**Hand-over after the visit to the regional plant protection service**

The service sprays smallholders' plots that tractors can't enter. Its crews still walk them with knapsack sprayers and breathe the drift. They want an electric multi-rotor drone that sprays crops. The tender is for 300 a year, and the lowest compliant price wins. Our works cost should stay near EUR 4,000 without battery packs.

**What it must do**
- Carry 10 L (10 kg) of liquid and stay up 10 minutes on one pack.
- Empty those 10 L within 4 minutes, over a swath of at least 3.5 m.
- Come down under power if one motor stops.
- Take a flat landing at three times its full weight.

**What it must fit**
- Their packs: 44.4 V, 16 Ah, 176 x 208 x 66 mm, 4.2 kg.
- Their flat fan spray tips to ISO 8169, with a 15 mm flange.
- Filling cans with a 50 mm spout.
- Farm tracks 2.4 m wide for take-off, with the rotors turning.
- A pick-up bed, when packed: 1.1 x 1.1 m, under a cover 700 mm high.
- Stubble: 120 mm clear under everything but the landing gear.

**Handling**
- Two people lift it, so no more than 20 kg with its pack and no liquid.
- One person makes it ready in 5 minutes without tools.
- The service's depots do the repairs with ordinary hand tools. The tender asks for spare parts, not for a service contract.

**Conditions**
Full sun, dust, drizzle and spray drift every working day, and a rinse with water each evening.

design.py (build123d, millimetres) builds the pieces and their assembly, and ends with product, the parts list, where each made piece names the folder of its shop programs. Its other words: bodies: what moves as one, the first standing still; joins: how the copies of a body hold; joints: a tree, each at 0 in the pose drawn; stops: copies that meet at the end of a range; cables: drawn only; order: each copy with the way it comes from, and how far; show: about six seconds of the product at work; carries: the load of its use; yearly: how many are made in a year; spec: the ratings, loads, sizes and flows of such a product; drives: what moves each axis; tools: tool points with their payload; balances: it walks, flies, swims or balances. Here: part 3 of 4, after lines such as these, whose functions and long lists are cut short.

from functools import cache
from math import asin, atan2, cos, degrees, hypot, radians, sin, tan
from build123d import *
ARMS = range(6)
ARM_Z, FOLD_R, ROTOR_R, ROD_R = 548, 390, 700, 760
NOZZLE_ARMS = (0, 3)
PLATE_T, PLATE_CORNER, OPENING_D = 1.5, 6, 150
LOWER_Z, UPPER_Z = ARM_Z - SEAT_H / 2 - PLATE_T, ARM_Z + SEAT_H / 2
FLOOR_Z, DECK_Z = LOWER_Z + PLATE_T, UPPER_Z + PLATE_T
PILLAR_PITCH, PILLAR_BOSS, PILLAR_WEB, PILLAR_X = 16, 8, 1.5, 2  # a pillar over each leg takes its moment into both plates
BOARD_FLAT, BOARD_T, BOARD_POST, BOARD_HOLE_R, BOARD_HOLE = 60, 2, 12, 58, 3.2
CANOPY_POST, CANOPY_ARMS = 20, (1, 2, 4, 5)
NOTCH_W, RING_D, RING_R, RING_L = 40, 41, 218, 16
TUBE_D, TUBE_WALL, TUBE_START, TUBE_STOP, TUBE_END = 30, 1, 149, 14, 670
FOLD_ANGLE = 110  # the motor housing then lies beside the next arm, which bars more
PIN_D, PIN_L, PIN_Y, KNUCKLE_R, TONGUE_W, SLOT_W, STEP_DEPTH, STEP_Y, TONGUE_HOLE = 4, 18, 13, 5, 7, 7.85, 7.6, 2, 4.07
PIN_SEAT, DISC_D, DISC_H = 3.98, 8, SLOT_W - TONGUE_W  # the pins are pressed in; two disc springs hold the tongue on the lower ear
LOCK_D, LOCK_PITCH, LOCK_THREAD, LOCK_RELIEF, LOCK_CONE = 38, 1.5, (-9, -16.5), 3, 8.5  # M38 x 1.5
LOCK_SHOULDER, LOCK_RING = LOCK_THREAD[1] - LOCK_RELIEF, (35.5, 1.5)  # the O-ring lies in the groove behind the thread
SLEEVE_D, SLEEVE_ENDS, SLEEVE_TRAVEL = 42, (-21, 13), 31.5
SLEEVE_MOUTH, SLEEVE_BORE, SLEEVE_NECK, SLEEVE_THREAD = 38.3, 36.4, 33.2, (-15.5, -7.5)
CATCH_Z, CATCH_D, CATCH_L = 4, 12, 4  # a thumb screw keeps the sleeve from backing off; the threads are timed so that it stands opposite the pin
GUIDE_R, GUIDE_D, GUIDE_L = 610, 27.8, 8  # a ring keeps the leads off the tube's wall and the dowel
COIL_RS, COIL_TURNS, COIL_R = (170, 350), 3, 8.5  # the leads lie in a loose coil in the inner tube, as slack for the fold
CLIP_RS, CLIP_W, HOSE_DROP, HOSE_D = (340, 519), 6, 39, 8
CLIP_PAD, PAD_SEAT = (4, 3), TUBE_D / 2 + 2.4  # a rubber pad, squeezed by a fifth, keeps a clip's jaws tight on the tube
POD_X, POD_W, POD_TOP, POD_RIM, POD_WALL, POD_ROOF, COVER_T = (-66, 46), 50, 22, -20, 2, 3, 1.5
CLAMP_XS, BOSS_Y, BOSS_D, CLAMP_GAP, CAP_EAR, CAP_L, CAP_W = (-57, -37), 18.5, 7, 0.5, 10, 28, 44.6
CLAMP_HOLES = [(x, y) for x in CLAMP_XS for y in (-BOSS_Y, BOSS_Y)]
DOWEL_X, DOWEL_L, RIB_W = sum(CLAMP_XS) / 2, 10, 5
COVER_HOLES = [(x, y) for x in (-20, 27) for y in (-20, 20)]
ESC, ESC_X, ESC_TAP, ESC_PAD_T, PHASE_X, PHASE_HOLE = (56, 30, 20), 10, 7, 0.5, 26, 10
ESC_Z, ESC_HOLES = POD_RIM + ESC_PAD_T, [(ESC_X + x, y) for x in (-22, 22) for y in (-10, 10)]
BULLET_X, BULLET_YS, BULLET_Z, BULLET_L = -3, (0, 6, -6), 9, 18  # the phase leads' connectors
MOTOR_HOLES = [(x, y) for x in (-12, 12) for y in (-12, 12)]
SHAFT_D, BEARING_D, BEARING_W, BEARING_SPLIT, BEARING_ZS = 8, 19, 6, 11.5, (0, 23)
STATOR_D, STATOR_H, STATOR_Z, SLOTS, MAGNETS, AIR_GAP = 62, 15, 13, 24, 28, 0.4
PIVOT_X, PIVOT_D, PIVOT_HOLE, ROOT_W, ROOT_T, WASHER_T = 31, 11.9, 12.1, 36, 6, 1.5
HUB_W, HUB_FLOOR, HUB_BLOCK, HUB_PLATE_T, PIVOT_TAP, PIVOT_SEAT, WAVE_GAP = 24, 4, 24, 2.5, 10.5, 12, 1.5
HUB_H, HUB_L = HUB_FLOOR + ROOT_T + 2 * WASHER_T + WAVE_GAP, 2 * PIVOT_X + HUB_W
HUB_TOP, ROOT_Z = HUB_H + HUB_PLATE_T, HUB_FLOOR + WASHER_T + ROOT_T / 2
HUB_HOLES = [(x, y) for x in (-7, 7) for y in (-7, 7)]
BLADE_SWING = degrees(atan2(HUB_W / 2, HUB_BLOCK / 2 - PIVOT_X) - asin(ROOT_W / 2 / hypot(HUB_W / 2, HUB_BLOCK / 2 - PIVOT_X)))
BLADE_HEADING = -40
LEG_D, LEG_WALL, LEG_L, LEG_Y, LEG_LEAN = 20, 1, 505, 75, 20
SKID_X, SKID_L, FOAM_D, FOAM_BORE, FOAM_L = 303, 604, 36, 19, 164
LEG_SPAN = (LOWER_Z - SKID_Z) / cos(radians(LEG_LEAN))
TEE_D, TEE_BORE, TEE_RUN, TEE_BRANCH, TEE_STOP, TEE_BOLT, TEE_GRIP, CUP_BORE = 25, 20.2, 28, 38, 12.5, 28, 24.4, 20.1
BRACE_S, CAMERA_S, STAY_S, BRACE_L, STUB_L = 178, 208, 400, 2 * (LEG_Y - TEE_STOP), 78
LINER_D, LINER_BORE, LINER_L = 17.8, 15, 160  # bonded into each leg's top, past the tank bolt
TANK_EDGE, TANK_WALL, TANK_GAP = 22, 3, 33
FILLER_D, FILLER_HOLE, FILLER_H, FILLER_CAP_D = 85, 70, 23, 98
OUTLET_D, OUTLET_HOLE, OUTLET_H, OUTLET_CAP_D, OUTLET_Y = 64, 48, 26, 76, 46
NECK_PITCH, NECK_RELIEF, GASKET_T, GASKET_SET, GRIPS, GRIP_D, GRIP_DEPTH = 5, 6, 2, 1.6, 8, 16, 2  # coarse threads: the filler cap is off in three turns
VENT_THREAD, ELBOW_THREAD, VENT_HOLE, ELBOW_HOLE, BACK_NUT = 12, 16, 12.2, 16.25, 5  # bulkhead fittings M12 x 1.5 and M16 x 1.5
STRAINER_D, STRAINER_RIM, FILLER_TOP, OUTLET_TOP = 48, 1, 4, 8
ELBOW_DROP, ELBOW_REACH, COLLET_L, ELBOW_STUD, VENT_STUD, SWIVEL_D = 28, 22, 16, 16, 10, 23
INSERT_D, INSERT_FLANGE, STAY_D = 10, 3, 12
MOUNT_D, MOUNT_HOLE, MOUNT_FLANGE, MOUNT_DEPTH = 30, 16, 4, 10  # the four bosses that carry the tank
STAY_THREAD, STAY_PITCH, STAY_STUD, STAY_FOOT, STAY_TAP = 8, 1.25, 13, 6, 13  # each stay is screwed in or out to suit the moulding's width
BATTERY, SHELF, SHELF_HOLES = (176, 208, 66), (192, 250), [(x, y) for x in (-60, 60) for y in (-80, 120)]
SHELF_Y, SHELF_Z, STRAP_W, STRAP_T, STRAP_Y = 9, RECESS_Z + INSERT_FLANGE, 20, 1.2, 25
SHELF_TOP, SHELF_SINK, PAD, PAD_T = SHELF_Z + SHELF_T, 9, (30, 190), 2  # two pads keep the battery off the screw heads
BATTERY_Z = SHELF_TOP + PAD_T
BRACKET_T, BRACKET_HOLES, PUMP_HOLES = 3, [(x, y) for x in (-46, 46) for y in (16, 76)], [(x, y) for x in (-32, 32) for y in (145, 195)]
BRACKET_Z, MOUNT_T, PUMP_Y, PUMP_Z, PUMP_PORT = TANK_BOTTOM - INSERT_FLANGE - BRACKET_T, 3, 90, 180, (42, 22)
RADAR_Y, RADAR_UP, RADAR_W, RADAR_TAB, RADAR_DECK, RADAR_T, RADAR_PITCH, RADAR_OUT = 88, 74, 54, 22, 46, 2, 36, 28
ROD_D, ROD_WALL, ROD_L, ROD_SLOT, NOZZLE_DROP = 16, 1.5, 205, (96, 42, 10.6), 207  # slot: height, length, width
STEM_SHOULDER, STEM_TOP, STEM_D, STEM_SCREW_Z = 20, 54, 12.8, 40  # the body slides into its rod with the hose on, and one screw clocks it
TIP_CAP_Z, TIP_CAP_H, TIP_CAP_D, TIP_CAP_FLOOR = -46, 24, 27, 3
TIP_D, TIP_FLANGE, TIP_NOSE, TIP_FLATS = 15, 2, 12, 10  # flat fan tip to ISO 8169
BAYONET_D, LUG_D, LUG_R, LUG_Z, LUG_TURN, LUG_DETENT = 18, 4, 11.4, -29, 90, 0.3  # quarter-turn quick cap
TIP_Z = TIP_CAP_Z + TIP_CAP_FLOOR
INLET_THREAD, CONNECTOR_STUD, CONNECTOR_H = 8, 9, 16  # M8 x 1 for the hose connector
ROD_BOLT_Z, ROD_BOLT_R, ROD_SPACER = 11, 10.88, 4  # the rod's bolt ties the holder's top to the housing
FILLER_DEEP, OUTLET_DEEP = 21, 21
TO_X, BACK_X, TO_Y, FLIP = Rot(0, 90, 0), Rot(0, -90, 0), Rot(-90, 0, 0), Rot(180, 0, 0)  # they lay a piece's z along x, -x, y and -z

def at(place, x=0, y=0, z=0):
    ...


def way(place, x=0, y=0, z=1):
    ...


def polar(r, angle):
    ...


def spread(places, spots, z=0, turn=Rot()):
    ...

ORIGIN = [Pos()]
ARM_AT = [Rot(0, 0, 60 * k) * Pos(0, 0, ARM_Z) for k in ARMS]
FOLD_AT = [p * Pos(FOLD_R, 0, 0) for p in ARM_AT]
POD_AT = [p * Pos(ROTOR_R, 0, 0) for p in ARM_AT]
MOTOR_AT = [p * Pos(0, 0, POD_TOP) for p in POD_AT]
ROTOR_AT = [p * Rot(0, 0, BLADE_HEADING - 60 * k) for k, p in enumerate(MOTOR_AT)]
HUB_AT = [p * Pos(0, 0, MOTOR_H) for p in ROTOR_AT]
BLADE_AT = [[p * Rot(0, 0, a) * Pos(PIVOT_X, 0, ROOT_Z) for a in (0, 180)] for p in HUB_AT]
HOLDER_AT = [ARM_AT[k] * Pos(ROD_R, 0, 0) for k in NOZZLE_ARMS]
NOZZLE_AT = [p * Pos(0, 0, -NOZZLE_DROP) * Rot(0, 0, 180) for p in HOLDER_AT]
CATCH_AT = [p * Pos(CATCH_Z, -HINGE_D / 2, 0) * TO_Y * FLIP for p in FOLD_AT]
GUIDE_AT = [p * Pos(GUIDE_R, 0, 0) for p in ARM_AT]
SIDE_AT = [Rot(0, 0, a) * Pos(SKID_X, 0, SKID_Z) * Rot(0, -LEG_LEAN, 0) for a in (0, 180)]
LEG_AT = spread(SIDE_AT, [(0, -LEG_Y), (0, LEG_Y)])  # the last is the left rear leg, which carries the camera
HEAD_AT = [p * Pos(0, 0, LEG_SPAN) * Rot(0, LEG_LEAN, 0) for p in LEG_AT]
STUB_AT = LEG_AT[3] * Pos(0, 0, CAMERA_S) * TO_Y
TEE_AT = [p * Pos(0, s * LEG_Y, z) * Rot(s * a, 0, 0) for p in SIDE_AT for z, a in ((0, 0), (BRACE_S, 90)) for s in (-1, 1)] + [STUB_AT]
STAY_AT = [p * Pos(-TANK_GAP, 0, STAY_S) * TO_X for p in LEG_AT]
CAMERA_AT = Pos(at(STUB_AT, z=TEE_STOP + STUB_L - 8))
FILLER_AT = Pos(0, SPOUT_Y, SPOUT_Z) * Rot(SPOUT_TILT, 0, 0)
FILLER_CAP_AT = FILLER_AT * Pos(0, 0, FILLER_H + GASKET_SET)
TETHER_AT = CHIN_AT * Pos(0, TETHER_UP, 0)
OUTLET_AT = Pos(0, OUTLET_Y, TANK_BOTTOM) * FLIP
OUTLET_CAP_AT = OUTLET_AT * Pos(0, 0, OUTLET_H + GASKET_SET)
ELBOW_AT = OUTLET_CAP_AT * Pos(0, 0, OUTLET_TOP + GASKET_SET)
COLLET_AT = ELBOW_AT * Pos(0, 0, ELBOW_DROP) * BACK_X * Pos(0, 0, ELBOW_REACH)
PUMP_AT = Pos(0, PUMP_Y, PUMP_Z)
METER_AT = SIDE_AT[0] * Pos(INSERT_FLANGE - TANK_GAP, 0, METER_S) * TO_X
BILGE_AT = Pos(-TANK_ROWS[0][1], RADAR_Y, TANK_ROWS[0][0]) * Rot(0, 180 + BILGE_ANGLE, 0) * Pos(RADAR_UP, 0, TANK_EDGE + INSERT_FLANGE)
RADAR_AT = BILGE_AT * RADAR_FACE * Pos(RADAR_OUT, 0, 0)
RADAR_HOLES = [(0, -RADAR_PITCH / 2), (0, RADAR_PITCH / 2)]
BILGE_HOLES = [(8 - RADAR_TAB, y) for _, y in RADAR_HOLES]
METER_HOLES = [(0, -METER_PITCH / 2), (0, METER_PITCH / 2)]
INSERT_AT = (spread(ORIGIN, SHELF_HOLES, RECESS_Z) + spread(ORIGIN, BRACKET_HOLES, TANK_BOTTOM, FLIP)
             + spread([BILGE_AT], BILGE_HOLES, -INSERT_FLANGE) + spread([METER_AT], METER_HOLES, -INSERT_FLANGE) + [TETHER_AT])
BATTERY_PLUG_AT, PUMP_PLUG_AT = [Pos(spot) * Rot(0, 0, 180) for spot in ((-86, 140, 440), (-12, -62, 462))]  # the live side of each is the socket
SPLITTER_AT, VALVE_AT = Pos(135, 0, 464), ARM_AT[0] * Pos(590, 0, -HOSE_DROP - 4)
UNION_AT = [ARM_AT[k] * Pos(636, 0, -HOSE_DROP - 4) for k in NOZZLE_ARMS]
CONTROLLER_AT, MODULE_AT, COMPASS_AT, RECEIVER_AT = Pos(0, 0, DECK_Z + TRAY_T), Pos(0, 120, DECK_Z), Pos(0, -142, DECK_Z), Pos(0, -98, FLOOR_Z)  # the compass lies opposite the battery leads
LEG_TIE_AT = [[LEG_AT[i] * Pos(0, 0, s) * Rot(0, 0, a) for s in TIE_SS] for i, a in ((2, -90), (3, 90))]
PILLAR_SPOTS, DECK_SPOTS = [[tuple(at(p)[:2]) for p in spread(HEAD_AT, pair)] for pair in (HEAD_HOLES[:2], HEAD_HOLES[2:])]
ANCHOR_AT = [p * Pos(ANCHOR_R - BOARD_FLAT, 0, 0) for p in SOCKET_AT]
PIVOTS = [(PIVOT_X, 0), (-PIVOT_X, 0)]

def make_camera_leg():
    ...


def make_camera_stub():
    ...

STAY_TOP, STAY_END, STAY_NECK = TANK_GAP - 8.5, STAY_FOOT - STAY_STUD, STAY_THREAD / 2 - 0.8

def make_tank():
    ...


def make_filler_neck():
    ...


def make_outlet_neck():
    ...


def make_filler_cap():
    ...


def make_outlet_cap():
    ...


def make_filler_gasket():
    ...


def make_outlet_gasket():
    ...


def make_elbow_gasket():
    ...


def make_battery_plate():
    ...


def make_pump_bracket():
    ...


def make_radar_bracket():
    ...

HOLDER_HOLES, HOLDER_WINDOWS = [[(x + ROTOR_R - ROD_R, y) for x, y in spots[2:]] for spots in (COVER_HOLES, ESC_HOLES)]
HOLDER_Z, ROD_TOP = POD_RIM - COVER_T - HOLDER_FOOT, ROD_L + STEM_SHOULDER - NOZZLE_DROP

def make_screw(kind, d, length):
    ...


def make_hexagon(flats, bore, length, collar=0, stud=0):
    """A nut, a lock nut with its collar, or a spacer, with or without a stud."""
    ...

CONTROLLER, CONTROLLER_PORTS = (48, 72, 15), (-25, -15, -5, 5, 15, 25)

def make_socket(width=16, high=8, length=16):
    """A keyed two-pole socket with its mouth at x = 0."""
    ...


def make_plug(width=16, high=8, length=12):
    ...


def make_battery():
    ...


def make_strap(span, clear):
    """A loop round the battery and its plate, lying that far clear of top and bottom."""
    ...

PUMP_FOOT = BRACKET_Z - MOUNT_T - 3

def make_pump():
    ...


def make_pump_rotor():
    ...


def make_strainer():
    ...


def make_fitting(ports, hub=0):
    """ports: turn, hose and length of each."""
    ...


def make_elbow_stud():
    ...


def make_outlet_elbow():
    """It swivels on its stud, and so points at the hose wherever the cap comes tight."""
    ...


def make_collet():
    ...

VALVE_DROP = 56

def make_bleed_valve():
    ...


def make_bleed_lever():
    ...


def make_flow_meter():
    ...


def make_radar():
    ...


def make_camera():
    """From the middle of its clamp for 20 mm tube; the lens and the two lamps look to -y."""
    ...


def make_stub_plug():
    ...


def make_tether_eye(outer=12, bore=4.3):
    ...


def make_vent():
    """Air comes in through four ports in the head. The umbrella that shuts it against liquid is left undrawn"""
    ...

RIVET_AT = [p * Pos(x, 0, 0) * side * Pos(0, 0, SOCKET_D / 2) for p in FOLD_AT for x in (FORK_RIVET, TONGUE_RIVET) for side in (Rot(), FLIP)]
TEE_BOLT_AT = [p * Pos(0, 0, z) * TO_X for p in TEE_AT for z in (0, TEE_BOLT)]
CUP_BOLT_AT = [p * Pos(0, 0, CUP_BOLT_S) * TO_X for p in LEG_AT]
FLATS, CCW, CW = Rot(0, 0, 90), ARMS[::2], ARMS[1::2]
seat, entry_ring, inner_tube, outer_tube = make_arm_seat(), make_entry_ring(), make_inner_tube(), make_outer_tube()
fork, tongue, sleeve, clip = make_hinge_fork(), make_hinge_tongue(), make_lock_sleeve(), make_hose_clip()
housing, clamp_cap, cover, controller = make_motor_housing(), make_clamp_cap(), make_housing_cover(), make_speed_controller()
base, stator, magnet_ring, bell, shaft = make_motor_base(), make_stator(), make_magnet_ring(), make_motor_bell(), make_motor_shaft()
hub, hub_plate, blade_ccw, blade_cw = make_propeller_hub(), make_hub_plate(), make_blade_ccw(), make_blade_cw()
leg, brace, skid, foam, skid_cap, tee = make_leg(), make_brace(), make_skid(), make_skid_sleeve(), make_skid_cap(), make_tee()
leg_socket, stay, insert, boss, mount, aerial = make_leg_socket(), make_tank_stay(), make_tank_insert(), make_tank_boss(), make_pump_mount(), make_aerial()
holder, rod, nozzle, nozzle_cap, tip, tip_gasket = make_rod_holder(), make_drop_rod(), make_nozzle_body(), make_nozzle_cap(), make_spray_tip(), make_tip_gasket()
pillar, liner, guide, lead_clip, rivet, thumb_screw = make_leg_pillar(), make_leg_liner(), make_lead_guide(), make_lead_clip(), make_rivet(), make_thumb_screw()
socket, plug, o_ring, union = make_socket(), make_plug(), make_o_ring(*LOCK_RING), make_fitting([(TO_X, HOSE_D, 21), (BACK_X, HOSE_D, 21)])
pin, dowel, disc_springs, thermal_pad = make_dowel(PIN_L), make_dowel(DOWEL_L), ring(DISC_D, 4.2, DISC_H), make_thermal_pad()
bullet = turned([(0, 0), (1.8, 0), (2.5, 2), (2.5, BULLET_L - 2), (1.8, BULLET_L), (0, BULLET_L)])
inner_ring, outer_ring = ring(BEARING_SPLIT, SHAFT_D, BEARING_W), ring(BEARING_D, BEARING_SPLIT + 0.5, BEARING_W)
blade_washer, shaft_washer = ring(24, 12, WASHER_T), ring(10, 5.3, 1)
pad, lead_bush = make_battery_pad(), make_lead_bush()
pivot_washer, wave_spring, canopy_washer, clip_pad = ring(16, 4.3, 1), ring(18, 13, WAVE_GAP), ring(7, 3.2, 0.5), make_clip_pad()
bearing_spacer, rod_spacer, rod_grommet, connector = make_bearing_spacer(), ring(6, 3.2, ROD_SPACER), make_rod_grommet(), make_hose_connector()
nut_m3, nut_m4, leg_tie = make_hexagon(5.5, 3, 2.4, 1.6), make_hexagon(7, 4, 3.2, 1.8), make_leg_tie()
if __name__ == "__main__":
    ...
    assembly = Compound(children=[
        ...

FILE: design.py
        *[p * Pos(RING_R, 0, 0) * TO_X * entry_ring for p in ARM_AT],  # Entry ring
        *[p * Pos(TUBE_START, 0, 0) * TO_X * inner_tube for p in ARM_AT],  # Inner tube
        *[p * Pos(TUBE_STOP, 0, 0) * TO_X * outer_tube for p in FOLD_AT],  # Outer tube
        *[p * TO_X * fork for p in FOLD_AT],  # Hinge fork
        *[p * TO_X * tongue for p in FOLD_AT],  # Hinge tongue
        *[p * TO_X * sleeve for p in FOLD_AT],  # Lock sleeve
        *[p * Pos(0, PIN_Y, -PIN_L / 2) * pin for p in FOLD_AT],  # Hinge pin
        *[p * Pos(0, PIN_Y, SLOT_W / 2 - DISC_H) * disc_springs for p in FOLD_AT],  # Hinge spring
        *[p * Pos(LOCK_SHOULDER + LOCK_RELIEF / 2, 0, 0) * TO_X * o_ring for p in FOLD_AT],  # Sleeve O-ring
        *[p * thumb_screw for p in CATCH_AT],  # Sleeve screw
        *[p * rivet for p in RIVET_AT],  # Arm rivet
        *[p * TO_X * guide for p in GUIDE_AT],  # Lead guide
        *[p * Pos(0, -TUBE_D / 2, 0) * TO_Y * FLIP * make_screw("button", 3, 6) for p in GUIDE_AT],  # Guide screw
        *[ARM_AT[k] * Pos(r, 0, 0) * Plane.YZ.location * clip for r in CLIP_RS for k in NOZZLE_ARMS],  # Hose clip
        *[ARM_AT[k] * Pos(r, 0, -PAD_SEAT) * clip_pad for r in CLIP_RS for k in NOZZLE_ARMS],  # Clip pad

        *[p * housing for p in POD_AT],  # Motor housing
        *[p * Pos(DOWEL_X, 0, POD_TOP - DOWEL_L) * dowel for p in POD_AT],  # Housing dowel
        *[p * clamp_cap for p in POD_AT],  # Clamp cap
        *[p * make_screw("cap", 3, 16) for p in spread(POD_AT, CLAMP_HOLES, -CAP_EAR, FLIP)],  # Clamp screw
        *[p * cover for p in POD_AT],  # Housing cover
        *[p * make_screw("button", 3, 8) for k in ARMS for p in spread([POD_AT[k]], COVER_HOLES[:2 if k in NOZZLE_ARMS else 4], POD_RIM - COVER_T, FLIP)],  # Cover screw
        *[p * Pos(0, 0, ESC_Z) * controller for p in POD_AT],  # Speed controller
        *[p * Pos(0, 0, POD_RIM) * thermal_pad for p in POD_AT],  # Thermal pad
        *[p * make_screw("button", 3, 8) for p in spread(POD_AT, ESC_HOLES, POD_RIM - COVER_T, FLIP)],  # Controller screw
        *[p * bullet for p in spread(POD_AT, [(BULLET_X, y) for y in BULLET_YS], BULLET_Z, TO_X)],  # Phase connector
        *[p * base for p in MOTOR_AT],  # Motor base
        *[p * make_screw("button", 4, 10) for p in spread(MOTOR_AT, MOTOR_HOLES, -POD_ROOF, FLIP)],  # Motor screw
        *[p * Pos(PHASE_X, 0, -POD_ROOF) * lead_bush for p in MOTOR_AT],  # Lead bush
        *[p * Pos(0, 0, STATOR_Z) * stator for p in MOTOR_AT],  # Motor stator
        *[p * Pos(0, 0, z) * outer_ring for p in MOTOR_AT for z in BEARING_ZS],  # Bearing outer ring
        *[p * Pos(0, 0, z) * inner_ring for p in MOTOR_AT for z in BEARING_ZS],  # Bearing inner ring
        *[p * Pos(0, 0, BEARING_W) * bearing_spacer for p in ROTOR_AT],  # Bearing spacer
        *[p * magnet_ring for p in ROTOR_AT],  # Motor rotor
        *[p * bell for p in ROTOR_AT],  # Motor bell
        *[p * shaft for p in ROTOR_AT],  # Motor shaft
        *[p * FLIP * shaft_washer for p in ROTOR_AT],  # Shaft washer
        *[p * FLIP * Pos(0, 0, 1) * make_screw("button", 5, 10) for p in ROTOR_AT],  # Shaft screw
        *[p * hub for p in HUB_AT],  # Propeller hub
        *[p * Pos(0, 0, HUB_H) * hub_plate for p in HUB_AT],  # Hub plate
        *[p * make_screw("cap", 3, 22) for p in spread(HUB_AT, HUB_HOLES, HUB_TOP)],  # Hub screw
        *[p * pivot_washer for p in spread(HUB_AT, PIVOTS, HUB_TOP)],  # Pivot washer
        *[p * make_screw("button", 4, 10) for p in spread(HUB_AT, PIVOTS, HUB_TOP + 1)],  # Pivot screw
        *[p * wave_spring for p in spread(HUB_AT, PIVOTS, HUB_H - WAVE_GAP)],  # Wave spring
        *[p * side * Pos(0, 0, ROOT_T / 2) * blade_washer for pair in BLADE_AT for side in (FLIP, Rot()) for p in pair],  # Friction washer
        *[p * blade_ccw for k in CCW for p in BLADE_AT[k]],  # Propeller blade CCW
        *[p * blade_cw for k in CW for p in BLADE_AT[k]],  # Propeller blade CW

        *[p * Pos(0, 0, LEG_SPAN) * leg_socket for p in LEG_AT],  # Leg socket
        *[p * Pos(PILLAR_X, 0, PLATE_T) * BACK_X * pillar for p in HEAD_AT],  # Leg pillar
        *[p * make_screw("cap", 4, 60) for p in spread(ORIGIN, PILLAR_SPOTS, UPPER_Z) + spread(ORIGIN, DECK_SPOTS, DECK_Z)],  # Socket screw
        *[p * Pos(0, 0, TEE_D / 2) * make_screw("button", 4, 30) for p in CUP_BOLT_AT],  # Leg bolt
        *[p * FLIP * Pos(0, 0, TEE_D / 2) * make_hexagon(7, 4, 3.2) for p in CUP_BOLT_AT],  # Leg nut
        *[p * Pos(0, 0, TEE_STOP) * leg for p in LEG_AT[:3]],  # Leg
        LEG_AT[3] * Pos(0, 0, TEE_STOP) * make_camera_leg(),  # Camera leg-1
        *[p * Pos(0, 0, TEE_STOP + LEG_L - LINER_L) * liner for p in LEG_AT],  # Leg liner
        *[p * Pos(0, -BRACE_L / 2, BRACE_S) * TO_Y * brace for p in SIDE_AT],  # Brace
        *[p * Pos(0, -SKID_L / 2, 0) * TO_Y * skid for p in SIDE_AT],  # Skid
        *[p * Rot(a, 0, 0) * Pos(0, 0, SKID_L / 2 - FOAM_L) * foam for p in SIDE_AT for a in (90, -90)],  # Skid sleeve
        *[p * Rot(a, 0, 0) * Pos(0, 0, SKID_L / 2) * skid_cap for p in SIDE_AT for a in (90, -90)],  # Skid cap
        *[p * tee for p in TEE_AT],  # Tee
        *[p * Pos(0, 0, TEE_GRIP / 2) * make_screw("button", 3, 30) for p in TEE_BOLT_AT],  # Tee bolt
        *[p * FLIP * Pos(0, 0, TEE_GRIP / 2) * nut_m3 for p in TEE_BOLT_AT],  # Tee nut
        STUB_AT * Pos(0, 0, TEE_STOP) * make_camera_stub(),  # Camera stub-1
        STUB_AT * Pos(0, 0, TEE_STOP + STUB_L) * make_stub_plug(),  # Stub plug-1
        *[p * leg_tie for pair in LEG_TIE_AT for p in pair],  # Leg tie
        CAMERA_AT * make_camera(),  # Camera-1

        Pos() * make_tank(),  # Tank-1
        *[p * insert for p in INSERT_AT],  # Tank insert
        *[p * boss for p in STAY_AT],  # Tank boss
        *[p * stay for p in STAY_AT],  # Tank stay
        *[p * Pos(0, 0, TANK_GAP + LEG_D / 2) * make_screw("button", 4, 30) for p in STAY_AT],  # Tank bolt
        FILLER_AT * make_filler_neck(),  # Filler neck-1
        FILLER_CAP_AT * make_filler_cap(),  # Filler cap-1
        FILLER_CAP_AT * Pos(0, 0, -GASKET_T) * make_filler_gasket(),  # Filler gasket-1
        FILLER_CAP_AT * Pos(0, 0, FILLER_TOP) * make_vent(),  # Vent-1
        FILLER_CAP_AT * FLIP * make_hexagon(17, VENT_THREAD, BACK_NUT),  # Vent nut-1
        FILLER_CAP_AT * Pos(0, 0, FILLER_TOP) * Rot(0, 0, 180) * make_tether_eye(SWIVEL_D, 15.4),  # Tether ring-1
        TETHER_AT * Pos(0, 0, INSERT_FLANGE) * make_tether_eye(),  # Tether eye-1
        TETHER_AT * Pos(0, 0, INSERT_FLANGE + 1) * make_screw("button", 4, 10),  # Tether screw-1
        OUTLET_AT * make_outlet_neck(),  # Outlet neck-1
        OUTLET_AT * Pos(0, 0, OUTLET_H - STRAINER_RIM) * make_strainer(),  # Strainer-1
        OUTLET_CAP_AT * Pos(0, 0, -GASKET_T) * make_outlet_gasket(),  # Outlet gasket-1
        OUTLET_CAP_AT * make_outlet_cap(),  # Outlet cap-1
        OUTLET_CAP_AT * Pos(0, 0, OUTLET_TOP) * make_elbow_gasket(),  # Elbow gasket-1
        OUTLET_CAP_AT * FLIP * make_hexagon(22, ELBOW_THREAD, BACK_NUT),  # Elbow nut-1
        ELBOW_AT * make_elbow_stud(),  # Elbow stud-1
        ELBOW_AT * make_outlet_elbow(),  # Outlet elbow-1
        COLLET_AT * make_collet(),  # Elbow collet-1
        Pos(0, 0, SHELF_Z) * make_battery_plate(),  # Battery plate-1
        *[p * make_screw("sunk", 4, 12) for p in spread(ORIGIN, SHELF_HOLES, SHELF_TOP)],  # Battery plate screw
        *[Pos(x, 0, SHELF_TOP) * pad for x, _ in SHELF_HOLES[::2]],  # Battery pad
        Pos(0, 0, BATTERY_Z) * make_battery(),  # Battery-1
        Pos(0, 0, (SHELF_Z + BATTERY_Z + BATTERY[2]) / 2) * FLATS * make_strap(BATTERY[1] + 1, 0),  # Long strap-1
        Pos(0, STRAP_Y, (SHELF_Z + BATTERY_Z + BATTERY[2]) / 2) * make_strap(BATTERY[0] + 1, STRAP_T),  # Cross strap-1

        BATTERY_PLUG_AT * make_plug(28, 16, 24),  # Battery plug-1
        BATTERY_PLUG_AT * make_socket(28, 16, 26),  # Battery socket-1
        Pos(0, 0, BRACKET_Z) * make_pump_bracket(),  # Pump bracket-1
        *[p * make_screw("button", 4, 12) for p in spread(ORIGIN, BRACKET_HOLES, BRACKET_Z, FLIP)],  # Bracket screw
        *[p * mount for p in spread(ORIGIN, PUMP_HOLES, BRACKET_Z - MOUNT_T)],  # Pump mount
        PUMP_AT * make_pump(),  # Pump-1
        PUMP_AT * TO_Y * make_pump_rotor(),  # Pump shaft-1
        *[p * make_screw("cap", 4, 16) for p in spread(ORIGIN, PUMP_HOLES, PUMP_FOOT, FLIP)],  # Pump screw
        *[p * nut_m4 for p in spread(ORIGIN, PUMP_HOLES, BRACKET_Z + BRACKET_T)],  # Pump nut
        PUMP_PLUG_AT * plug,  # Pump plug-1
        PUMP_PLUG_AT * socket,  # Pump socket-1
        METER_AT * make_flow_meter(),  # Flow meter-1
        *[p * make_screw("button", 4, 12) for p in spread([METER_AT], METER_HOLES, 3)],  # Meter screw
        BILGE_AT * make_radar_bracket(),  # Radar bracket-1
        RADAR_AT * make_radar(),  # Height radar-1
        *[p * make_screw("button", 4, 10) for p in spread([RADAR_AT], RADAR_HOLES, -RADAR_T, FLIP) + spread([BILGE_AT], BILGE_HOLES, RADAR_T)],  # Radar screw

        SPLITTER_AT * make_fitting([(TO_X, HOSE_D, 24), (BACK_X, HOSE_D, 24), (FLIP, 12, 28)], 18),  # Hose tee-1
        *[p * union for p in UNION_AT],  # Hose union
        VALVE_AT * make_bleed_valve(),  # Bleed valve-1
        VALVE_AT * Pos(0, 0, -VALVE_DROP) * make_bleed_lever(),  # Bleed lever-1
        *[p * holder for p in HOLDER_AT],  # Rod holder
        *[p * make_screw("cap", 3, 12) for p in spread(HOLDER_AT, HOLDER_HOLES, HOLDER_Z, FLIP)],  # Holder screw
        *[p * Pos(ROD_BOLT_R, 0, ROD_BOLT_Z) * TO_X * make_screw("button", 3, 30) for p in HOLDER_AT],  # Rod bolt
        *[p * Pos(-ROD_BOLT_R, 0, ROD_BOLT_Z) * BACK_X * rod_spacer for p in HOLDER_AT],  # Rod spacer
        *[p * Pos(0, 0, STEM_SHOULDER + ROD_SLOT[0]) * rod_grommet for p in NOZZLE_AT],  # Rod grommet
        *[p * Pos(0, 0, STEM_TOP) * connector for p in NOZZLE_AT],  # Hose connector
        *[p * Pos(0, 0, STEM_SHOULDER) * rod for p in NOZZLE_AT],  # Drop rod
        *[p * nozzle for p in NOZZLE_AT],  # Nozzle body
        *[p * Pos(0, 0, TIP_CAP_Z) * nozzle_cap for p in NOZZLE_AT],  # Nozzle cap
        *[p * Pos(0, 0, TIP_Z) * tip for p in NOZZLE_AT],  # Spray tip
        *[p * Pos(0, 0, TIP_Z + TIP_FLANGE) * tip_gasket for p in NOZZLE_AT],  # Tip gasket
        *[p * Pos(-ROD_D / 2, 0, STEM_SCREW_Z) * BACK_X * make_screw("button", 3, 6) for p in NOZZLE_AT],  # Nozzle screw
    ])


# ---------------------------------------------------------------- product

ALU, LAMINATE, NYLON, ACETAL = "aluminium 6061-T6", "phenolic laminate", "PA6-GF30", "acetal (POM)"
ANODISED, BLACK, WHITE, RUBBER = "black anodised", "black plastic", "white plastic", "black rubber"
MADE = [
    (LAMINATE, BLACK, "Equipment plate, Battery plate"), (ALU, ANODISED, "Lower plate, Upper plate, Leg pillar, Leg liner"),
    ("ASA", WHITE, "Canopy"), ("ASA", BLACK, "Lower shell"), ("FR4", "#14201a plastic", "Power board"),
    (ALU, ANODISED, "Arm seat, Inner tube, Outer tube, Hinge fork, Hinge tongue, Lock sleeve, Clamp cap, Motor base, Motor bell, Propeller hub, Hub plate, "
                    "Bearing spacer, Leg socket, Leg, Camera leg, Brace, Skid, Camera stub, Tank stay, Pump bracket, Drop rod"),
    ("aluminium 5052-H32", ANODISED, "Radar bracket, Housing cover"), ("aluminium A380", "#35383c paint", "Motor housing"),
    ("stainless steel 303", "stainless steel", "Motor shaft"),
    (NYLON, BLACK, "Propeller blade CCW, Propeller blade CW, Tee, Rod holder, Hose clip"),
    ("HDPE", WHITE, "Tank, Filler neck, Outlet neck, Outlet cap"), ("HDPE", BLACK, "Filler cap"),
    (ACETAL, BLACK, "Lead guide"), ("foam", "#4a4a4a foam", "Skid sleeve, Rim seal"),  # the foam is closed-cell EPDM
    ("rubber EPDM", RUBBER, "Entry ring, Skid cap, Pump mount, Battery pad"), ("rubber FKM", RUBBER, "Filler gasket, Outlet gasket, Elbow gasket, Tip gasket")]
LOCKED, PATCHED = " with thread lock", " with nylon locking patch"  # liquid thread lock would crack the ASA covers
STANDARD = {
    "ISO4762 M3x6" + LOCKED: "Seat screw, Board screw, Equipment screw", "ISO4762 M3x12" + PATCHED: "Holder screw", "ISO4762 M3x16" + LOCKED: "Clamp screw",
    "ISO4762 M3x22" + LOCKED: "Hub screw", "ISO4762 M4x12" + LOCKED: "Pinch screw, Locating screw", "ISO4762 M4x16": "Pump screw", "ISO4762 M4x60" + LOCKED: "Socket screw",
    "ISO7380 M3x6" + PATCHED: "Guide screw, Nozzle screw", "ISO7380 M3x8" + PATCHED: "Canopy screw, Cover screw, Controller screw, Shell screw",
    "ISO7380 M3x30": "Tee bolt", "ISO7380 M3x30" + LOCKED: "Rod bolt",
    "ISO7380 M4x10" + LOCKED: "Motor screw, Pivot screw, Radar screw, Tether screw", "ISO7380 M4x12" + LOCKED: "Bracket screw, Meter screw",
    "ISO7380 M4x30" + LOCKED: "Leg bolt, Tank bolt", "ISO7380 M5x10" + LOCKED: "Shaft screw", "ISO10642 M4x12" + LOCKED: "Battery plate screw",
    "ISO10511 M3": "Shell nut, Tee nut", "ISO10511 M4": "Pump nut", "ISO4032 M4": "Leg nut", "ISO4035 M6x0.75" + LOCKED: "Aerial nut",
    "ISO7089 M5": "Shaft washer", "CLINCH M3": "Press nut", "RIVET 4x3": "Arm rivet", "ISO2338 4x10": "Housing dowel"}


def unit(name, grams, finish=BLACK, **more):
    return {"bought": name, "grams": grams, "finish": finish, **more}


def thread(d, pitch, z0, z1, male=False, spot=(0, 0)):
    return {"male": male, "d": d, "pitch": pitch, "from": [*spot, z0], "to": [*spot, z1]}


MOTOR = "frameless brushless outrunner motor 6215, 24 slots, 28 magnets, 160 rpm/V, 44.4 V, 1700 W peak"
PUMP, VALVE, ELBOW = "brushless diaphragm pump with motor, 48 V 2.5 A, 5 L/min, 3.5 bar, IP67", "push-in tee 8 mm with ball valve", "swivel hose elbow M16x1.5 for 12 mm hose"
PIECES = {name: {"folder": name.lower().replace(" ", "_"), "material": material, "finish": finish} for material, finish, names in MADE for name in names.split(", ")}
PIECES |= {name: {"bought": size, "material": "stainless steel 304", "finish": "stainless steel"} for size, names in STANDARD.items() for name in names.split(", ")}
PIECES |= {
    "Friction washer": unit("polymer thrust washer 24 x 12 x 1.5", 0.6, material="PA6"), "Sleeve O-ring": {"bought": "ORING 35.5x1.5", "material": "rubber EPDM"},
    "Bearing inner ring": {"bought": "BEARING 698"}, "Bearing outer ring": {"bought": "BEARING 698"},
    "Hinge pin": {"bought": "ISO2338 4x18", "material": "stainless steel 420", "finish": "stainless steel"},
    "Canopy washer": {"bought": "NYLON M3", "finish": WHITE}, "Pivot washer": unit("large washer 16 x 4.3 x 1", 1.5, "stainless steel", material="stainless steel 304"),
    "Wave spring": unit("wave spring 18 x 13, free height 3.5, 40 N at 1.5", 0.5, "stainless steel", material="stainless steel 304"),
    "Hinge spring": unit("two nested disc springs DIN 2093 A8, 8 x 4.2 x 0.4, free height 1, 420 N at 0.85", 0.2, "stainless steel",
                         material="stainless spring steel 301"),
    "Sleeve screw": unit("knurled thumb screw DIN 653 M3x4" + PATCHED, 2.4, "stainless steel", material="stainless steel 303", threads=[thread(3, 0.5, 0, CATCH_L, True)]),
    "Lead clip": unit("nylon P-clip 9 mm", 0.7, material="PA6"), "Phase connector": unit("3.5 mm bullet plug and socket in sleeves, 50 A", 1.5),
    "Thermal pad": unit("thermal pad 56 x 30 x 0.5, 3 W/mK", 2, "grey rubber", material="silicone"),
    "Rod spacer": unit("spacer sleeve 6 x 3.2 x 4", 0.6, "blackened steel", material="stainless steel 304"),
    "Rod grommet": unit("oval grommet 40 x 8.6", 1, RUBBER, material="rubber EPDM"), "Clip pad": unit("self-adhesive rubber pad 6 x 4 x 3", 0.1, RUBBER, material="rubber EPDM"),
    "Hose connector": unit("hose connector M8x1 for 8 x 6 hose, with nipple, union nut and captive seal", 9, "stainless steel", material="stainless steel 316",
                           threads=[thread(INLET_THREAD, 1, 0, -CONNECTOR_STUD, True)]),
    "Leg tie": unit("cable tie 3.6 x 100", 0.4, material="PA6", flexible=True), "Lead tie": unit("cable tie 3.6 x 140", 0.5, material="PA6", flexible=True),
    "Board spacer": unit("hexagon spacer M3x12, tapped through", 1.7, "stainless steel", material="stainless steel 303", threads=[thread(3, 0.5, 0, BOARD_POST)]),
    "Canopy post": unit("hexagon spacer M3x20, male-female", 3.5, "stainless steel", material="stainless steel 303",
                        threads=[thread(3, 0.5, 0, -8, True), thread(3, 0.5, CANOPY_POST, CANOPY_POST / 2)]),
    "Main grommet": unit("split membrane grommet for a 33 mm hole, pierced for its leads", 6, RUBBER, material="rubber EPDM"),
    "Grommet": unit("split membrane grommet for a 22 mm hole, pierced for its leads", 3, RUBBER, material="rubber EPDM"),
    "Lead bush": unit("flanged cable grommet 8 x 10 x 9", 0.4, RUBBER, material="rubber EPDM"),
    "Stub plug": unit("end plug for 20 x 1 tube", 2, RUBBER, material="rubber EPDM"),
    "Tether eye": unit("crimped eye M4 for 5 mm cord", 2, "blackened steel", material="stainless steel 304"),
    "Tether ring": unit("crimped eye 15.4 mm for 5 mm cord", 3, "blackened steel", material="stainless steel 304"),
    "Aerial": unit("2.4 GHz whip antenna with bulkhead stud", 18, threads=[thread(6, 0.75, 0, 9, True)]),
    "Flight controller": unit("flight controller 5 V 3 W with gyros, accelerometers and barometer", 85, "grey plastic"),
    "Power module": unit("power module 60 V in, fused 5 V 3 A and 12 V 2 A out", 40),
    "Satellite antenna": unit("satellite receiver with antenna and compass, 5 V", 45), "Radio receiver": unit("2.4 GHz control and video radio, 5 V", 25),
    "Motor socket": unit("XT60PW-F board socket 60 A", 4, "yellow plastic"), "Motor plug": unit("XT60-M plug 60 A", 4, "yellow plastic"),
    "Pump socket": unit("XT60-F socket 60 A", 4, "orange plastic"), "Pump plug": unit("XT60-M plug 60 A", 4, "orange plastic"),
    "Battery socket": unit("QS8 anti-spark socket 110 A, 300 A peak", 18, "red plastic"), "Battery plug": unit("QS8 anti-spark plug 110 A, 300 A peak", 18, "red plastic"),
    "Speed controller": unit("potted sensorless FOC motor driver on an aluminium heat plate, 52 V 80 A", 70, threads=[thread(3, 0.5, 0, ESC_TAP, spot=s) for s in ESC_HOLES]),
    "Motor stator": unit(MOTOR, 190, "copper"), "Motor rotor": unit(MOTOR, 95, "black paint"),
    "Camera": unit("FPV camera with two LED lamps and 20 mm tube clamp, 12 V 8 W", 120),
    "Tank insert": unit("spin-weld tank boss with blind moulded-in M4 nut", 3, WHITE, material="HDPE", threads=[thread(4, 0.7, INSERT_FLANGE, -8)]),  # the nut is steel
    "Tank boss": unit("spin-weld tank boss with blind moulded-in M8 nut", 8, WHITE, material="HDPE", threads=[thread(STAY_THREAD, STAY_PITCH, MOUNT_FLANGE, -MOUNT_DEPTH)]),
    "Vent": unit("one-way tank breather M12x1.5 with umbrella and captive seal, 10 L/min of air at 10 mbar", 3, material="PA6", threads=[thread(VENT_THREAD, 1.5, 0, -VENT_STUD, True)]),
    "Vent nut": unit("back nut M12x1.5", 1, material="PA6", threads=[thread(VENT_THREAD, 1.5, 0, BACK_NUT)]),
    "Strainer": unit("top-hat strainer 48 mm, 50 mesh", 12, "stainless steel", material="stainless steel 316"),
    "Elbow stud": unit(ELBOW, 7, material=ACETAL, threads=[thread(ELBOW_THREAD, 1.5, 0, -ELBOW_STUD, True)]), "Outlet elbow": unit(ELBOW, 11, material=ACETAL),
    "Elbow nut": unit("back nut M16x1.5", 2, material=ACETAL, threads=[thread(ELBOW_THREAD, 1.5, 0, BACK_NUT)]), "Elbow collet": unit(ELBOW, 5, "#2a46d0 plastic", material=ACETAL),
    "Battery": unit("lithium polymer battery 12S 44.4 V 16 Ah 15C with protection board, fuse and thermistor", 4200, "#262433 plastic"),
    "Long strap": unit("hook-and-loop battery strap 20 x 650", 12, "black fabric", material="fabric"),
    "Cross strap": unit("hook-and-loop battery strap 20 x 600", 11, "black fabric", material="fabric"),
    "Pump": unit(PUMP, 308), "Pump shaft": unit(PUMP, 80, "steel"), "Flow meter": unit("turbine flow meter 0.5 to 8 L/min for 12 mm hose, 5 V", 45),
    "Height radar": unit("24 GHz height radar, 12 V 2 W", 60, threads=[thread(4, 0.7, 0, 9, spot=s) for s in RADAR_HOLES]),
    "Hose tee": unit("push-in reducing tee 8-12-8 mm", 14, material=ACETAL), "Hose union": unit("push-in union 8 mm", 8, material=ACETAL),
    "Bleed valve": unit(VALVE, 22, material=ACETAL), "Bleed lever": unit(VALVE, 3, material=ACETAL),
    "Nozzle body": unit("anti-drip nozzle body for 16 x 13 drop tube, 0.5 bar diaphragm, quarter-turn bayonet outlet", 32, material=ACETAL,
                        threads=[thread(INLET_THREAD, 1, STEM_TOP, STEM_TOP - CONNECTOR_STUD - 2),
                                 {"male": False, "d": 3, "pitch": 0.5, "from": [-STEM_D / 2, 0, STEM_SCREW_Z], "to": [-1, 0, STEM_SCREW_Z]}]),
    "Nozzle cap": unit("quarter-turn bayonet quick cap, slotted for ISO 8169 flat fan tips", 9, "#10cf96 plastic", material=ACETAL),
    "Spray tip": unit("flat fan spray tip 110-04 to ISO 8169, 1.6 L/min at 3 bar", 1, "red plastic", material=ACETAL)}
for name, planned in {
        "Hinge fork": [thread(LOCK_D, LOCK_PITCH, *LOCK_THREAD, True)], "Lock sleeve": [thread(LOCK_D, LOCK_PITCH, *SLEEVE_THREAD)],
        "Filler neck": [thread(FILLER_D, NECK_PITCH, FILLER_H, NECK_RELIEF, True)], "Filler cap": [thread(FILLER_D, NECK_PITCH, -FILLER_DEEP, -NECK_RELIEF)],
        "Outlet neck": [thread(OUTLET_D, NECK_PITCH, OUTLET_H, NECK_RELIEF, True)], "Outlet cap": [thread(OUTLET_D, NECK_PITCH, -OUTLET_DEEP, -NECK_RELIEF)],
        "Tank stay": [thread(STAY_THREAD, STAY_PITCH, STAY_END, STAY_FOOT - 2, True)]}.items():
    PIECES[name]["threads"] = planned


def one(name, k=0):
    return f"{name}-{k + 1}"


def some(name, count, k=0):
    """The k-th set of that many copies."""
    return [one(name, k * count + i) for i in range(count)]


def each(k, names):
    return [one(name, k) for name in names.split(", ")]


def blade(k, i):
    return one("Propeller blade CW" if k in CW else "Propeller blade CCW", k // 2 * 2 + i)


def cover_screws(k):
    counts = [2 if j in NOZZLE_ARMS else 4 for j in ARMS]
    return [one("Cover screw", sum(counts[:k]) + i) for i in range(counts[k])]


def put(copies, side=None, travel=40):
    step = {"put": [copies] if isinstance(copies, str) else copies}
    return step | {"from": side, "travel": travel} if side else step


def back(side):
    return [-v for v in side]


ABOVE, BELOW, AHEAD, BEHIND = [0, 0, 1], [0, 0, -1], [0, 1, 0], [0, -1, 0]
LEGS = some("Leg", 3) + ["Camera leg-1"]
UNLOCKED, EASED = 360 * SLEEVE_TRAVEL / LOCK_PITCH, 360  # the sleeve leaves its thread after five turns, and slides back the rest
ACROSS = [((180 - BLADE_HEADING + 60 * k) % 180 - 90) * (-1 if k in CW else 1) for k in ARMS]  # turns a propeller square to its arm
STOWED = [180 - (BLADE_HEADING - 60 * k + ACROSS[k] * (-1 if k in CW else 1)) % 360 for k in ARMS]  # then lays its first blade back along the arm
BODIES, JOINS, JOINTS, STOPS, DRIVES, ARM_STEPS, PROPELLER_STEPS = {"frame": []}, [], [], [], [], [], []

for k in ARMS:
    arm, lock, rotor, out = f"arm {k + 1}", f"sleeve {k + 1}", f"rotor {k + 1}", way(ARM_AT[k], 1, 0, 0)
    outer_rings, inner_rings, washers = some("Bearing outer ring", 2, k), some("Bearing inner ring", 2, k), some("Friction washer", 4, k)
    rivets = some("Arm rivet", 4, k)
    BODIES[arm] = (each(k, "Hinge tongue, Outer tube, Lead guide, Guide screw, Motor housing, Housing dowel, Clamp cap, Housing cover, Speed controller, Thermal pad")
                   + each(k, "Motor base, Motor stator, Lead bush") + rivets[2:] + some("Phase connector", 3, k)
                   + some("Clamp screw", 4, k) + cover_screws(k) + some("Controller screw", 4, k) + some("Motor screw", 4, k) + outer_rings)
    BODIES[lock], BODIES[f"sleeve screw {k + 1}"] = each(k, "Lock sleeve"), each(k, "Sleeve screw")
    BODIES[rotor] = (each(k, "Motor rotor, Motor bell, Motor shaft, Bearing spacer, Shaft washer, Shaft screw, Propeller hub, Hub plate")
                     + some("Hub screw", 4, k) + some("Pivot screw", 2, k) + some("Pivot washer", 2, k) + some("Wave spring", 2, k) + washers + inner_rings)
    JOINS += [each(k, pair) + [how] for pair, how in (
        ("Arm seat, Inner tube", "clamp"), ("Entry ring, Inner tube", "press"), ("Inner tube, Hinge fork", "glue"), ("Outer tube, Hinge tongue", "glue"),
        ("Hinge pin, Hinge fork", "press"), ("Clamp cap, Outer tube", "clamp"), ("Motor housing, Outer tube", "clamp"), ("Motor stator, Motor base", "glue"),
        ("Motor rotor, Motor bell", "glue"), ("Motor shaft, Motor bell", "press"), ("Motor plug, Motor socket", "press"), ("Lead bush, Motor housing", "press"),
        ("Housing dowel, Motor housing", "press"))]
    JOINS += [[c, one("Motor base", k), "press"] for c in outer_rings] + [[one("Motor socket", k), "Power board-1", "solder"]]
    JOINTS += [
        # the lock sleeve holds the arm straight; unlocked or folded it stays by the drag of its disc springs
        {"name": f"fold {k + 1}", "type": "hinge", "on": "frame", "moves": arm, "at": at(FOLD_AT[k], 0, PIN_Y), "axis": ABOVE, "range": [0, FOLD_ANGLE],
         "holds_by": each(k, "Hinge spring, Hinge tongue"),
         "after": {f"catch {k + 1}": EASED, f"lock {k + 1}": UNLOCKED, **{f"rotor {j % 6 + 1}": ACROSS[j % 6] for j in (k, k + 1)}}},
        {"name": f"lock {k + 1}", "type": "screw", "on": arm, "moves": lock, "at": at(FOLD_AT[k]), "axis": out, "pitch": LOCK_PITCH, "range": [0, UNLOCKED],
         "after": {f"catch {k + 1}": EASED}},
        {"name": f"catch {k + 1}", "type": "screw", "on": lock, "moves": f"sleeve screw {k + 1}", "at": at(CATCH_AT[k]), "axis": way(CATCH_AT[k]), "pitch": 0.5,
         "range": [0, 360 * CATCH_L / 0.5], "comes_out": True},
        {"name": rotor, "type": "hinge", "on": arm, "moves": rotor, "at": at(MOTOR_AT[k], z=STATOR_Z), "axis": BELOW if k in CW else ABOVE}]
    STOPS += [{"joint": f"fold {k + 1}", "at": angle, "between": each(k, "Hinge tongue, Hinge fork")} for angle in (0, FOLD_ANGLE)]
    STOPS += [{"joint": f"lock {k + 1}", "at": turn, "between": [one("Lock sleeve", k), c]} for turn, c in ((0, one("Hinge tongue", k)), (UNLOCKED, rivets[2]))]
    STOPS += [{"joint": f"catch {k + 1}", "at": 0, "between": each(k, "Sleeve screw, Hinge tongue")}]
    DRIVES += [{"joint": rotor, "by": each(k, "Motor stator, Motor rotor"), "rated": 1.5, "peak": 2.5, "speed": 6500 * 6}]
    for i in (0, 1):
        name = f"blade {k + 1}{'ab'[i]}"
        BODIES[name] = [blade(k, i)]
        JOINTS += [{"name": name, "type": "hinge", "on": rotor, "moves": name, "at": at(BLADE_AT[k][i]), "axis": ABOVE, "range": [-round(BLADE_SWING, 1), round(BLADE_SWING, 1)],
                    "holds_by": [washers[i], blade(k, i)]}]
        STOPS += [{"joint": name, "at": angle, "between": [blade(k, i), one("Propeller hub", k)]} for angle in JOINTS[-1]["range"]]
    ARM_STEPS += [
        {"group": f"bell {k + 1}", "steps": [put(one("Motor bell", k)), put(one("Motor shaft", k), ABOVE, 50)]},
        {"group": f"drive {k + 1}", "steps": [
            put(one("Motor base", k)), put([outer_rings[0], inner_rings[0]], BELOW), put(one("Bearing spacer", k), ABOVE), put([outer_rings[1], inner_rings[1]], ABOVE),
            put(each(k, "Motor stator, Motor rotor"), ABOVE), put(f"@bell {k + 1}", ABOVE, 50), put(one("Shaft washer", k), BELOW), put(one("Shaft screw", k), BELOW),
            put(one("Motor housing", k), BELOW), put(some("Motor screw", 4, k), BELOW, 60), put(one("Lead bush", k), BELOW, 60),
            put(one("Housing dowel", k), ABOVE), put(some("Phase connector", 3, k), BELOW)]},
        {"group": f"driver {k + 1}", "steps": [
            put(one("Housing cover", k)), put(one("Thermal pad", k), ABOVE), put(one("Speed controller", k), ABOVE), put(some("Controller screw", 4, k), BELOW)]},
        {"group": f"boom {k + 1}", "steps": [
            put(one("Hinge fork", k)), put(one("Sleeve O-ring", k), out), put(one("Hinge spring", k), out), put(one("Hinge tongue", k), out), put(one("Hinge pin", k), BELOW),
            put(one("Lock sleeve", k), out, 90), put(one("Sleeve screw", k), way(CATCH_AT[k])), put(one("Inner tube", k), back(out)), put(one("Outer tube", k), out, 50),
            put(rivets[::2], ABOVE), put(rivets[1::2], BELOW), put(one("Lead guide", k), out, 80), put(one("Guide screw", k), way(CATCH_AT[k])),
            put(one("Entry ring", k), back(out), 100), put(f"@drive {k + 1}", ABOVE, 50),
            put(one("Clamp cap", k), BELOW), put(some("Clamp screw", 4, k), BELOW), put(f"@driver {k + 1}", BELOW), put(cover_screws(k), BELOW)]},
        put(f"@boom {k + 1}", out, 90), put(one("Locating screw", k), ABOVE), put(one("Motor plug", k), out, 12) | {"path": [[12 * v for v in out], [0, 0, 60]]},
        put(one("Lead clip", k), ABOVE), put(one("Board screw", 18 + k), ABOVE)]
    PROPELLER_STEPS += [
        {"group": f"propeller {k + 1}", "steps": [put(one("Propeller hub", k)), put(washers[:2], ABOVE), put([blade(k, 0), blade(k, 1)], ABOVE), put(washers[2:], ABOVE),
                                                 put(some("Wave spring", 2, k), ABOVE), put(one("Hub plate", k), ABOVE), put(some("Pivot washer", 2, k), ABOVE),
                                                 put(some("Pivot screw", 2, k), ABOVE)]},
        put(f"@propeller {k + 1}", ABOVE), put(some("Hub screw", 4, k), ABOVE)]

NOZZLE_STEPS, SKID_STEPS = [], []
for n, k in enumerate(NOZZLE_ARMS):
    inward = way(NOZZLE_AT[n], 1, 0, 0)
    BODIES[f"arm {k + 1}"] += (each(n, "Rod holder, Rod bolt, Rod spacer, Drop rod, Rod grommet, Hose connector, Nozzle body, Nozzle cap, Spray tip, Tip gasket")
                               + each(n, "Nozzle screw, Hose union") + some("Holder screw", 2, n) + each(n + 2, "Hose clip, Clip pad"))
    JOINS += [each(n, "Rod grommet, Drop rod") + ["press"], each(n, "Nozzle cap, Nozzle body") + ["snap"]]
    for i, tube in ((n, "Inner tube"), (n + 2, "Outer tube")):
        JOINS += [each(i, "Clip pad, Hose clip") + ["glue"], [one("Hose clip", i), one(tube, k), "snap"]]
        NOZZLE_STEPS += [{"group": f"clip {i + 1}", "steps": [put(one("Hose clip", i)), put(one("Clip pad", i), ABOVE)]}, put(f"@clip {i + 1}", BELOW)]
    NOZZLE_STEPS += [
        {"group": f"tip {n + 1}", "steps": [put(one("Nozzle cap", n)), put(one("Spray tip", n), ABOVE), put(one("Tip gasket", n), ABOVE)]},
        {"group": f"nozzle {n + 1}", "steps": [  # the hose is fed down the rod, and its union nut is tightened before the body slides in
            put(one("Nozzle body", n)), put(one("Hose connector", n), ABOVE), put(one("Drop rod", n), ABOVE, 60), put(one("Nozzle screw", n), back(inward)),
            put(one("Rod grommet", n), inward), put(f"@tip {n + 1}", BELOW) | {"turn": {"at": at(NOZZLE_AT[n]), "axis": BELOW, "angle": LUG_TURN}}]},
        put(one("Rod spacer", n), back(inward)), put(one("Rod holder", n), BELOW, 60), put(some("Holder screw", 2, n), BELOW), put(f"@nozzle {n + 1}", BELOW, 60),
        put(one("Rod bolt", n), back(inward), 50)]

for n, side in enumerate(SIDE_AT):
    up, out, ends, tees, legs = way(side), way(side, 1, 0, 0), [way(side, 0, s, 0) for s in (-1, 1)], some("Tee", 4, n), LEGS[2 * n:2 * n + 2]
    JOINS += [[c, one("Skid", n), "press"] for c in some("Skid sleeve", 2, n) + some("Skid cap", 2, n)]
    JOINS += [[c, tube, "glue"] for c, tube in zip(some("Leg liner", 2, n), legs)]
    camera = [put("Tee-9", up, 340), put("Camera stub-1", BEHIND), put(some("Tee bolt", 2, 8), out), put(some("Tee nut", 2, 8), back(out))] if n else []
    SKID_STEPS += [
        {"group": f"rung {n + 1}", "steps": [put(one("Brace", n)), *[put(c, end) for c, end in zip(tees[2:], ends)]]},
        {"group": f"skid frame {n + 1}", "steps": [
            put(one("Skid", n)), *[put(c, end, 260) for c, end in zip(tees, ends)], put(legs, up), put(some("Leg liner", 2, n), up, 180),
            put(f"@rung {n + 1}", up, 370), put(some("Tee bolt", 8, n), out), put(some("Tee nut", 8, n), back(out)), *camera, *[put(c, end, 180) for name in ("Skid sleeve", "Skid cap") for c, end in zip(some(name, 2, n), ends)]]},
        put(f"@skid frame {n + 1}", back(up), 50), put(some("Leg bolt", 2, n), out), put(some("Leg nut", 2, n), back(out), 20)]

BODIES["arm 1"] += ["Bleed valve-1"]
BODIES |= {"pump shaft": ["Pump shaft-1"], "filler cap": each(0, "Filler cap, Filler gasket, Vent, Vent nut, Tether ring"), "bleed lever": ["Bleed lever-1"],
           "outlet elbow": each(0, "Outlet elbow, Elbow collet")}
JOINTS += [
    {"name": "pump", "type": "hinge", "on": "frame", "moves": "pump shaft", "at": at(PUMP_AT, 0, 80), "axis": AHEAD},
    {"name": "filler", "type": "screw", "on": "frame", "moves": "filler cap", "at": at(FILLER_CAP_AT), "axis": way(FILLER_AT), "pitch": NECK_PITCH, "range": [0, 360 * FILLER_H / NECK_PITCH],
     "comes_out": True},
    {"name": "bleed", "type": "hinge", "on": "arm 1", "moves": "bleed lever", "at": at(VALVE_AT, z=-VALVE_DROP), "axis": [1, 0, 0], "range": [0, 90],
     "holds_by": ["Bleed valve-1", "Bleed lever-1"]},
    {"name": "swivel", "type": "hinge", "on": "frame", "moves": "outlet elbow", "at": at(ELBOW_AT, z=12), "axis": ABOVE, "range": [-180, 180],
     "holds_by": ["Elbow stud-1", "Outlet elbow-1"]}]
DRIVES += [{"joint": "pump", "by": ["Pump-1", "Pump shaft-1"], "rated": 0.15, "peak": 0.3, "speed": 3600 * 6}]
JOINS += [[c, "Tank-1", "weld"] for c in some("Tank insert", len(INSERT_AT)) + some("Tank boss", 4)] + [[c, "Upper plate-1", "press"] for c in some("Press nut", 4)]
JOINS += [[c, "Battery plate-1", "glue"] for c in some("Battery pad", 2)] + [[c, LEGS[2 + n], "tie"] for n in (0, 1) for c in some("Leg tie", 2, n)]
# The tank's welds are spin welds. Glue under the avionics is foam tape, a strap's tie is hook and loop, a plug's press its sprung contacts
JOINS += [each(0, pair) + [how] for pair, how in (
    ("Filler neck, Tank", "weld"), ("Outlet neck, Tank", "weld"), ("Flight controller, Equipment plate", "glue"), ("Power module, Upper plate", "glue"),
    ("Satellite antenna, Upper plate", "glue"), ("Radio receiver, Lower plate", "glue"), ("Camera, Camera stub", "clamp"), ("Long strap, Battery", "tie"),
    ("Long strap, Battery plate", "tie"), ("Cross strap, Long strap", "tie"), ("Battery plug, Battery socket", "press"), ("Pump plug, Pump socket", "press"),
    ("Stub plug, Camera stub", "press"), ("Lead tie, Upper plate", "tie"), ("Rim seal, Lower plate", "glue"))]

# Leads and hoses go in as their pieces do, with their plugs on; they have no steps here
# Blades are paired on a moment scale within 2 g mm, and each bell is balanced to G2.5 with putty in its hollow before it goes on.
# The straps are threaded through the battery plate before it is screwed down; their steps here close them over the battery.
ORDER = [
    put("Lower plate-1"), put("Rim seal-1", ABOVE), put(each(0, "Main grommet, Grommet"), ABOVE), put(some("Arm seat", 6), ABOVE), put(some("Seat screw", 24), BELOW),
    put(some("Board spacer", 12), ABOVE), put(some("Board screw", 12), BELOW), put("Lower shell-1", BELOW), put(some("Shell screw", 6), BELOW), put(some("Shell nut", 6), ABOVE),
    *[put(some("Leg socket", 2, n), back(way(side))) for n, side in enumerate(SIDE_AT)], put(some("Leg pillar", 4), ABOVE), put(some("Socket screw", 8), ABOVE, 70),
    {"group": "power board", "steps": [put("Power board-1"), put(some("Motor socket", 6), ABOVE)]}, put("@power board", ABOVE, 60), put(some("Board screw", 6, 2), ABOVE),
    put("Radio receiver-1", ABOVE, 60), *SKID_STEPS,
    {"group": "pump", "steps": [put("Pump bracket-1"), put(some("Pump mount", 4), BELOW), put(["Pump-1", "Pump shaft-1"], BELOW), put(some("Pump screw", 4), BELOW, 70),
                                put(some("Pump nut", 4), ABOVE)]},
    {"group": "radar", "steps": [put("Radar bracket-1"), put("Height radar-1", BELOW), put(some("Radar screw", 2), ABOVE)]},
    {"group": "filler cap", "steps": [put("Filler cap-1"), put("Filler gasket-1", back(way(FILLER_AT))), put("Tether ring-1", way(FILLER_AT)),
                                      put("Vent-1", way(FILLER_AT)), put("Vent nut-1", back(way(FILLER_AT)))]},
    {"group": "outlet cap", "steps": [put("Outlet cap-1"), put("Outlet gasket-1", ABOVE), put("Elbow gasket-1", BELOW), put(each(0, "Elbow stud, Outlet elbow, Elbow collet"), BELOW),
                                      put("Elbow nut-1", ABOVE)]},
    {"group": "tank", "steps": [
        put("Tank-1"), put("Filler neck-1", way(FILLER_AT)), put("Outlet neck-1", BELOW), *[put(one("Tank insert", i), way(p)) for i, p in enumerate(INSERT_AT)],
        *[put(c, way(p)) for i, p in enumerate(STAY_AT) for c in each(i, "Tank boss, Tank stay")],
        put("@pump", BELOW), put(some("Bracket screw", 4), BELOW), put("Strainer-1", BELOW), put("@outlet cap", BELOW),
        put("@radar", way(BILGE_AT)), put(some("Radar screw", 2, 1), way(BILGE_AT)),
        put("Battery plate-1", ABOVE), put(some("Battery plate screw", 4), ABOVE), put(some("Battery pad", 2), ABOVE)]},
    put("@tank", BELOW, 30) | {"path": [[0, 0, -30], [0, -450, 0]]},  # it is lifted until the four stays' saddles seat on the legs
    *[put(some("Tank bolt", 2, n), way(side, 1, 0, 0)) for n, side in enumerate(SIDE_AT)],
    put("Camera-1", BEHIND, 200), put("Stub plug-1", BEHIND),
    put("Flow meter-1", way(METER_AT)), put(some("Meter screw", 2), way(METER_AT)),
    put(some("Aerial", 2), BELOW, 20), put(some("Aerial nut", 2), ABOVE, 7), *ARM_STEPS, put(some("Pinch screw", 12), ABOVE),
    {"group": "deck", "steps": [put("Upper plate-1"), put(some("Press nut", 4), BELOW)]}, put("@deck", ABOVE), put(some("Seat screw", 24, 1), ABOVE),
    put(some("Socket screw", 8, 1), ABOVE, 70),
    put(["Lead tie-1"] + some("Leg tie", 4)) | {"in_place": "tied"},
    *NOZZLE_STEPS, put(some("Hose union", 2), BELOW), put(["Bleed valve-1", "Bleed lever-1"], BELOW), put("Hose tee-1", [1, 0, 0], 200),
    put("Equipment plate-1", ABOVE), put(some("Equipment screw", 4), ABOVE), put(each(0, "Flight controller, Power module, Satellite antenna"), ABOVE),
    put(some("Canopy post", 4), ABOVE), put("Canopy-1", ABOVE, 110), put(some("Canopy washer", 4), ABOVE), put(some("Canopy screw", 4), ABOVE),
    put("@filler cap", way(FILLER_AT)), put("Tether eye-1", way(TETHER_AT)), put("Tether screw-1", way(TETHER_AT)), put("Battery-1", AHEAD, 330),
    put("Long strap-1") | {"in_place": "threaded"}, put("Cross strap-1") | {"in_place": "threaded"},
    put("Pump socket-1", BEHIND, 300), put("Pump plug-1", [-1, 0, 0], 30), put("Battery socket-1", AHEAD, 100), put("Battery plug-1", [-1, 0, 0], 30), *PROPELLER_STEPS]


def cable(d, finish, *stations):
    """Stations: body, point and, at the ends and in guides, the direction."""
    through = []
    for i, (body, point, *heading) in enumerate(stations):
        here, before, after = Vector(point), Vector(stations[max(i - 1, 0)][1]), Vector(stations[min(i + 1, len(stations) - 1)][1])
        along = Vector(heading[0]) if heading else (here - before).normalized() + (after - here).normalized()
        through.append([body, list(point), [round(v, 4) for v in along.normalized()]])
    return {"d": d, "finish": finish, "through": through}


def fixed(*points):
    return [("frame", p) for p in points]


def port(place, point, heading, body="frame"):
    return body, at(place, *point), way(place, *heading)


X, Y, Z, WORLD = (1, 0, 0), (0, 1, 0), (0, 0, 1), Pos()
RED, HOSE, PORT_X, CONTROL_Z = "red rubber", "#8fd0e0 plastic", CONTROLLER[0] / 2 + 4, 7


def along_arm(k, y, z, *radii):
    return [port(ARM_AT[k], (r, y, z), X, "frame" if r < FOLD_R else f"arm {k + 1}") for r in radii]


def from_controller(side, i, dive=True):
    """Out of a plug of the flight controller, and down through the upper plate's opening."""
    y = CONTROLLER_PORTS[i]
    return [port(CONTROLLER_AT, (side * PORT_X, y, CONTROL_Z), (side, 0, 0))] + [port(CONTROLLER_AT, (side * 46, 1.3 * y, -5), (side * 0.3, 0, -1))] * dive


def coil_point(share, across, over):
    """A lead's place in the inner tube's coil, which swells from the axis and returns to it; across and over: its place in the bundle."""
    swell = COIL_R * sin(radians(90 * min(1, 2 * COIL_TURNS * min(share, 1 - share)))) ** 2
    length, angle = COIL_RS[1] - COIL_RS[0], 90 + 360 * COIL_TURNS * share
    outward, around = Vector(0, *polar(1, angle)), Vector(0, *polar(1, angle + 90))
    along = (Vector(length, 0, 0) + around * radians(360 * COIL_TURNS) * swell).normalized()
    return Vector(COIL_RS[0] + length * share, 0, 0) + outward * (swell + over) + outward.cross(along) * across


def harness(k, y, z):
    """From the clip behind the plug to the driver. The coil holds 50 mm of slack, of which the fold takes 30 at most."""
    shares = [i / (4 * COIL_TURNS) for i in range(4 * COIL_TURNS + 1)]
    coil = [port(ARM_AT[k], coil_point(s, y, z), coil_point(s + 0.001, y, z) - coil_point(s - 0.001, y, z)) for s in shares]
    return [*[port(ANCHOR_AT[k], (x, y, z), X) for x in (-5, 5)], *along_arm(k, y, z, TUBE_START - 4), *coil,
            *along_arm(k, y, z, FOLD_R - TUBE_STOP, FOLD_R + TUBE_STOP, GUIDE_R), *along_arm(k, y, z - 6, ROTOR_R + ESC_X - ESC[0] / 2)]
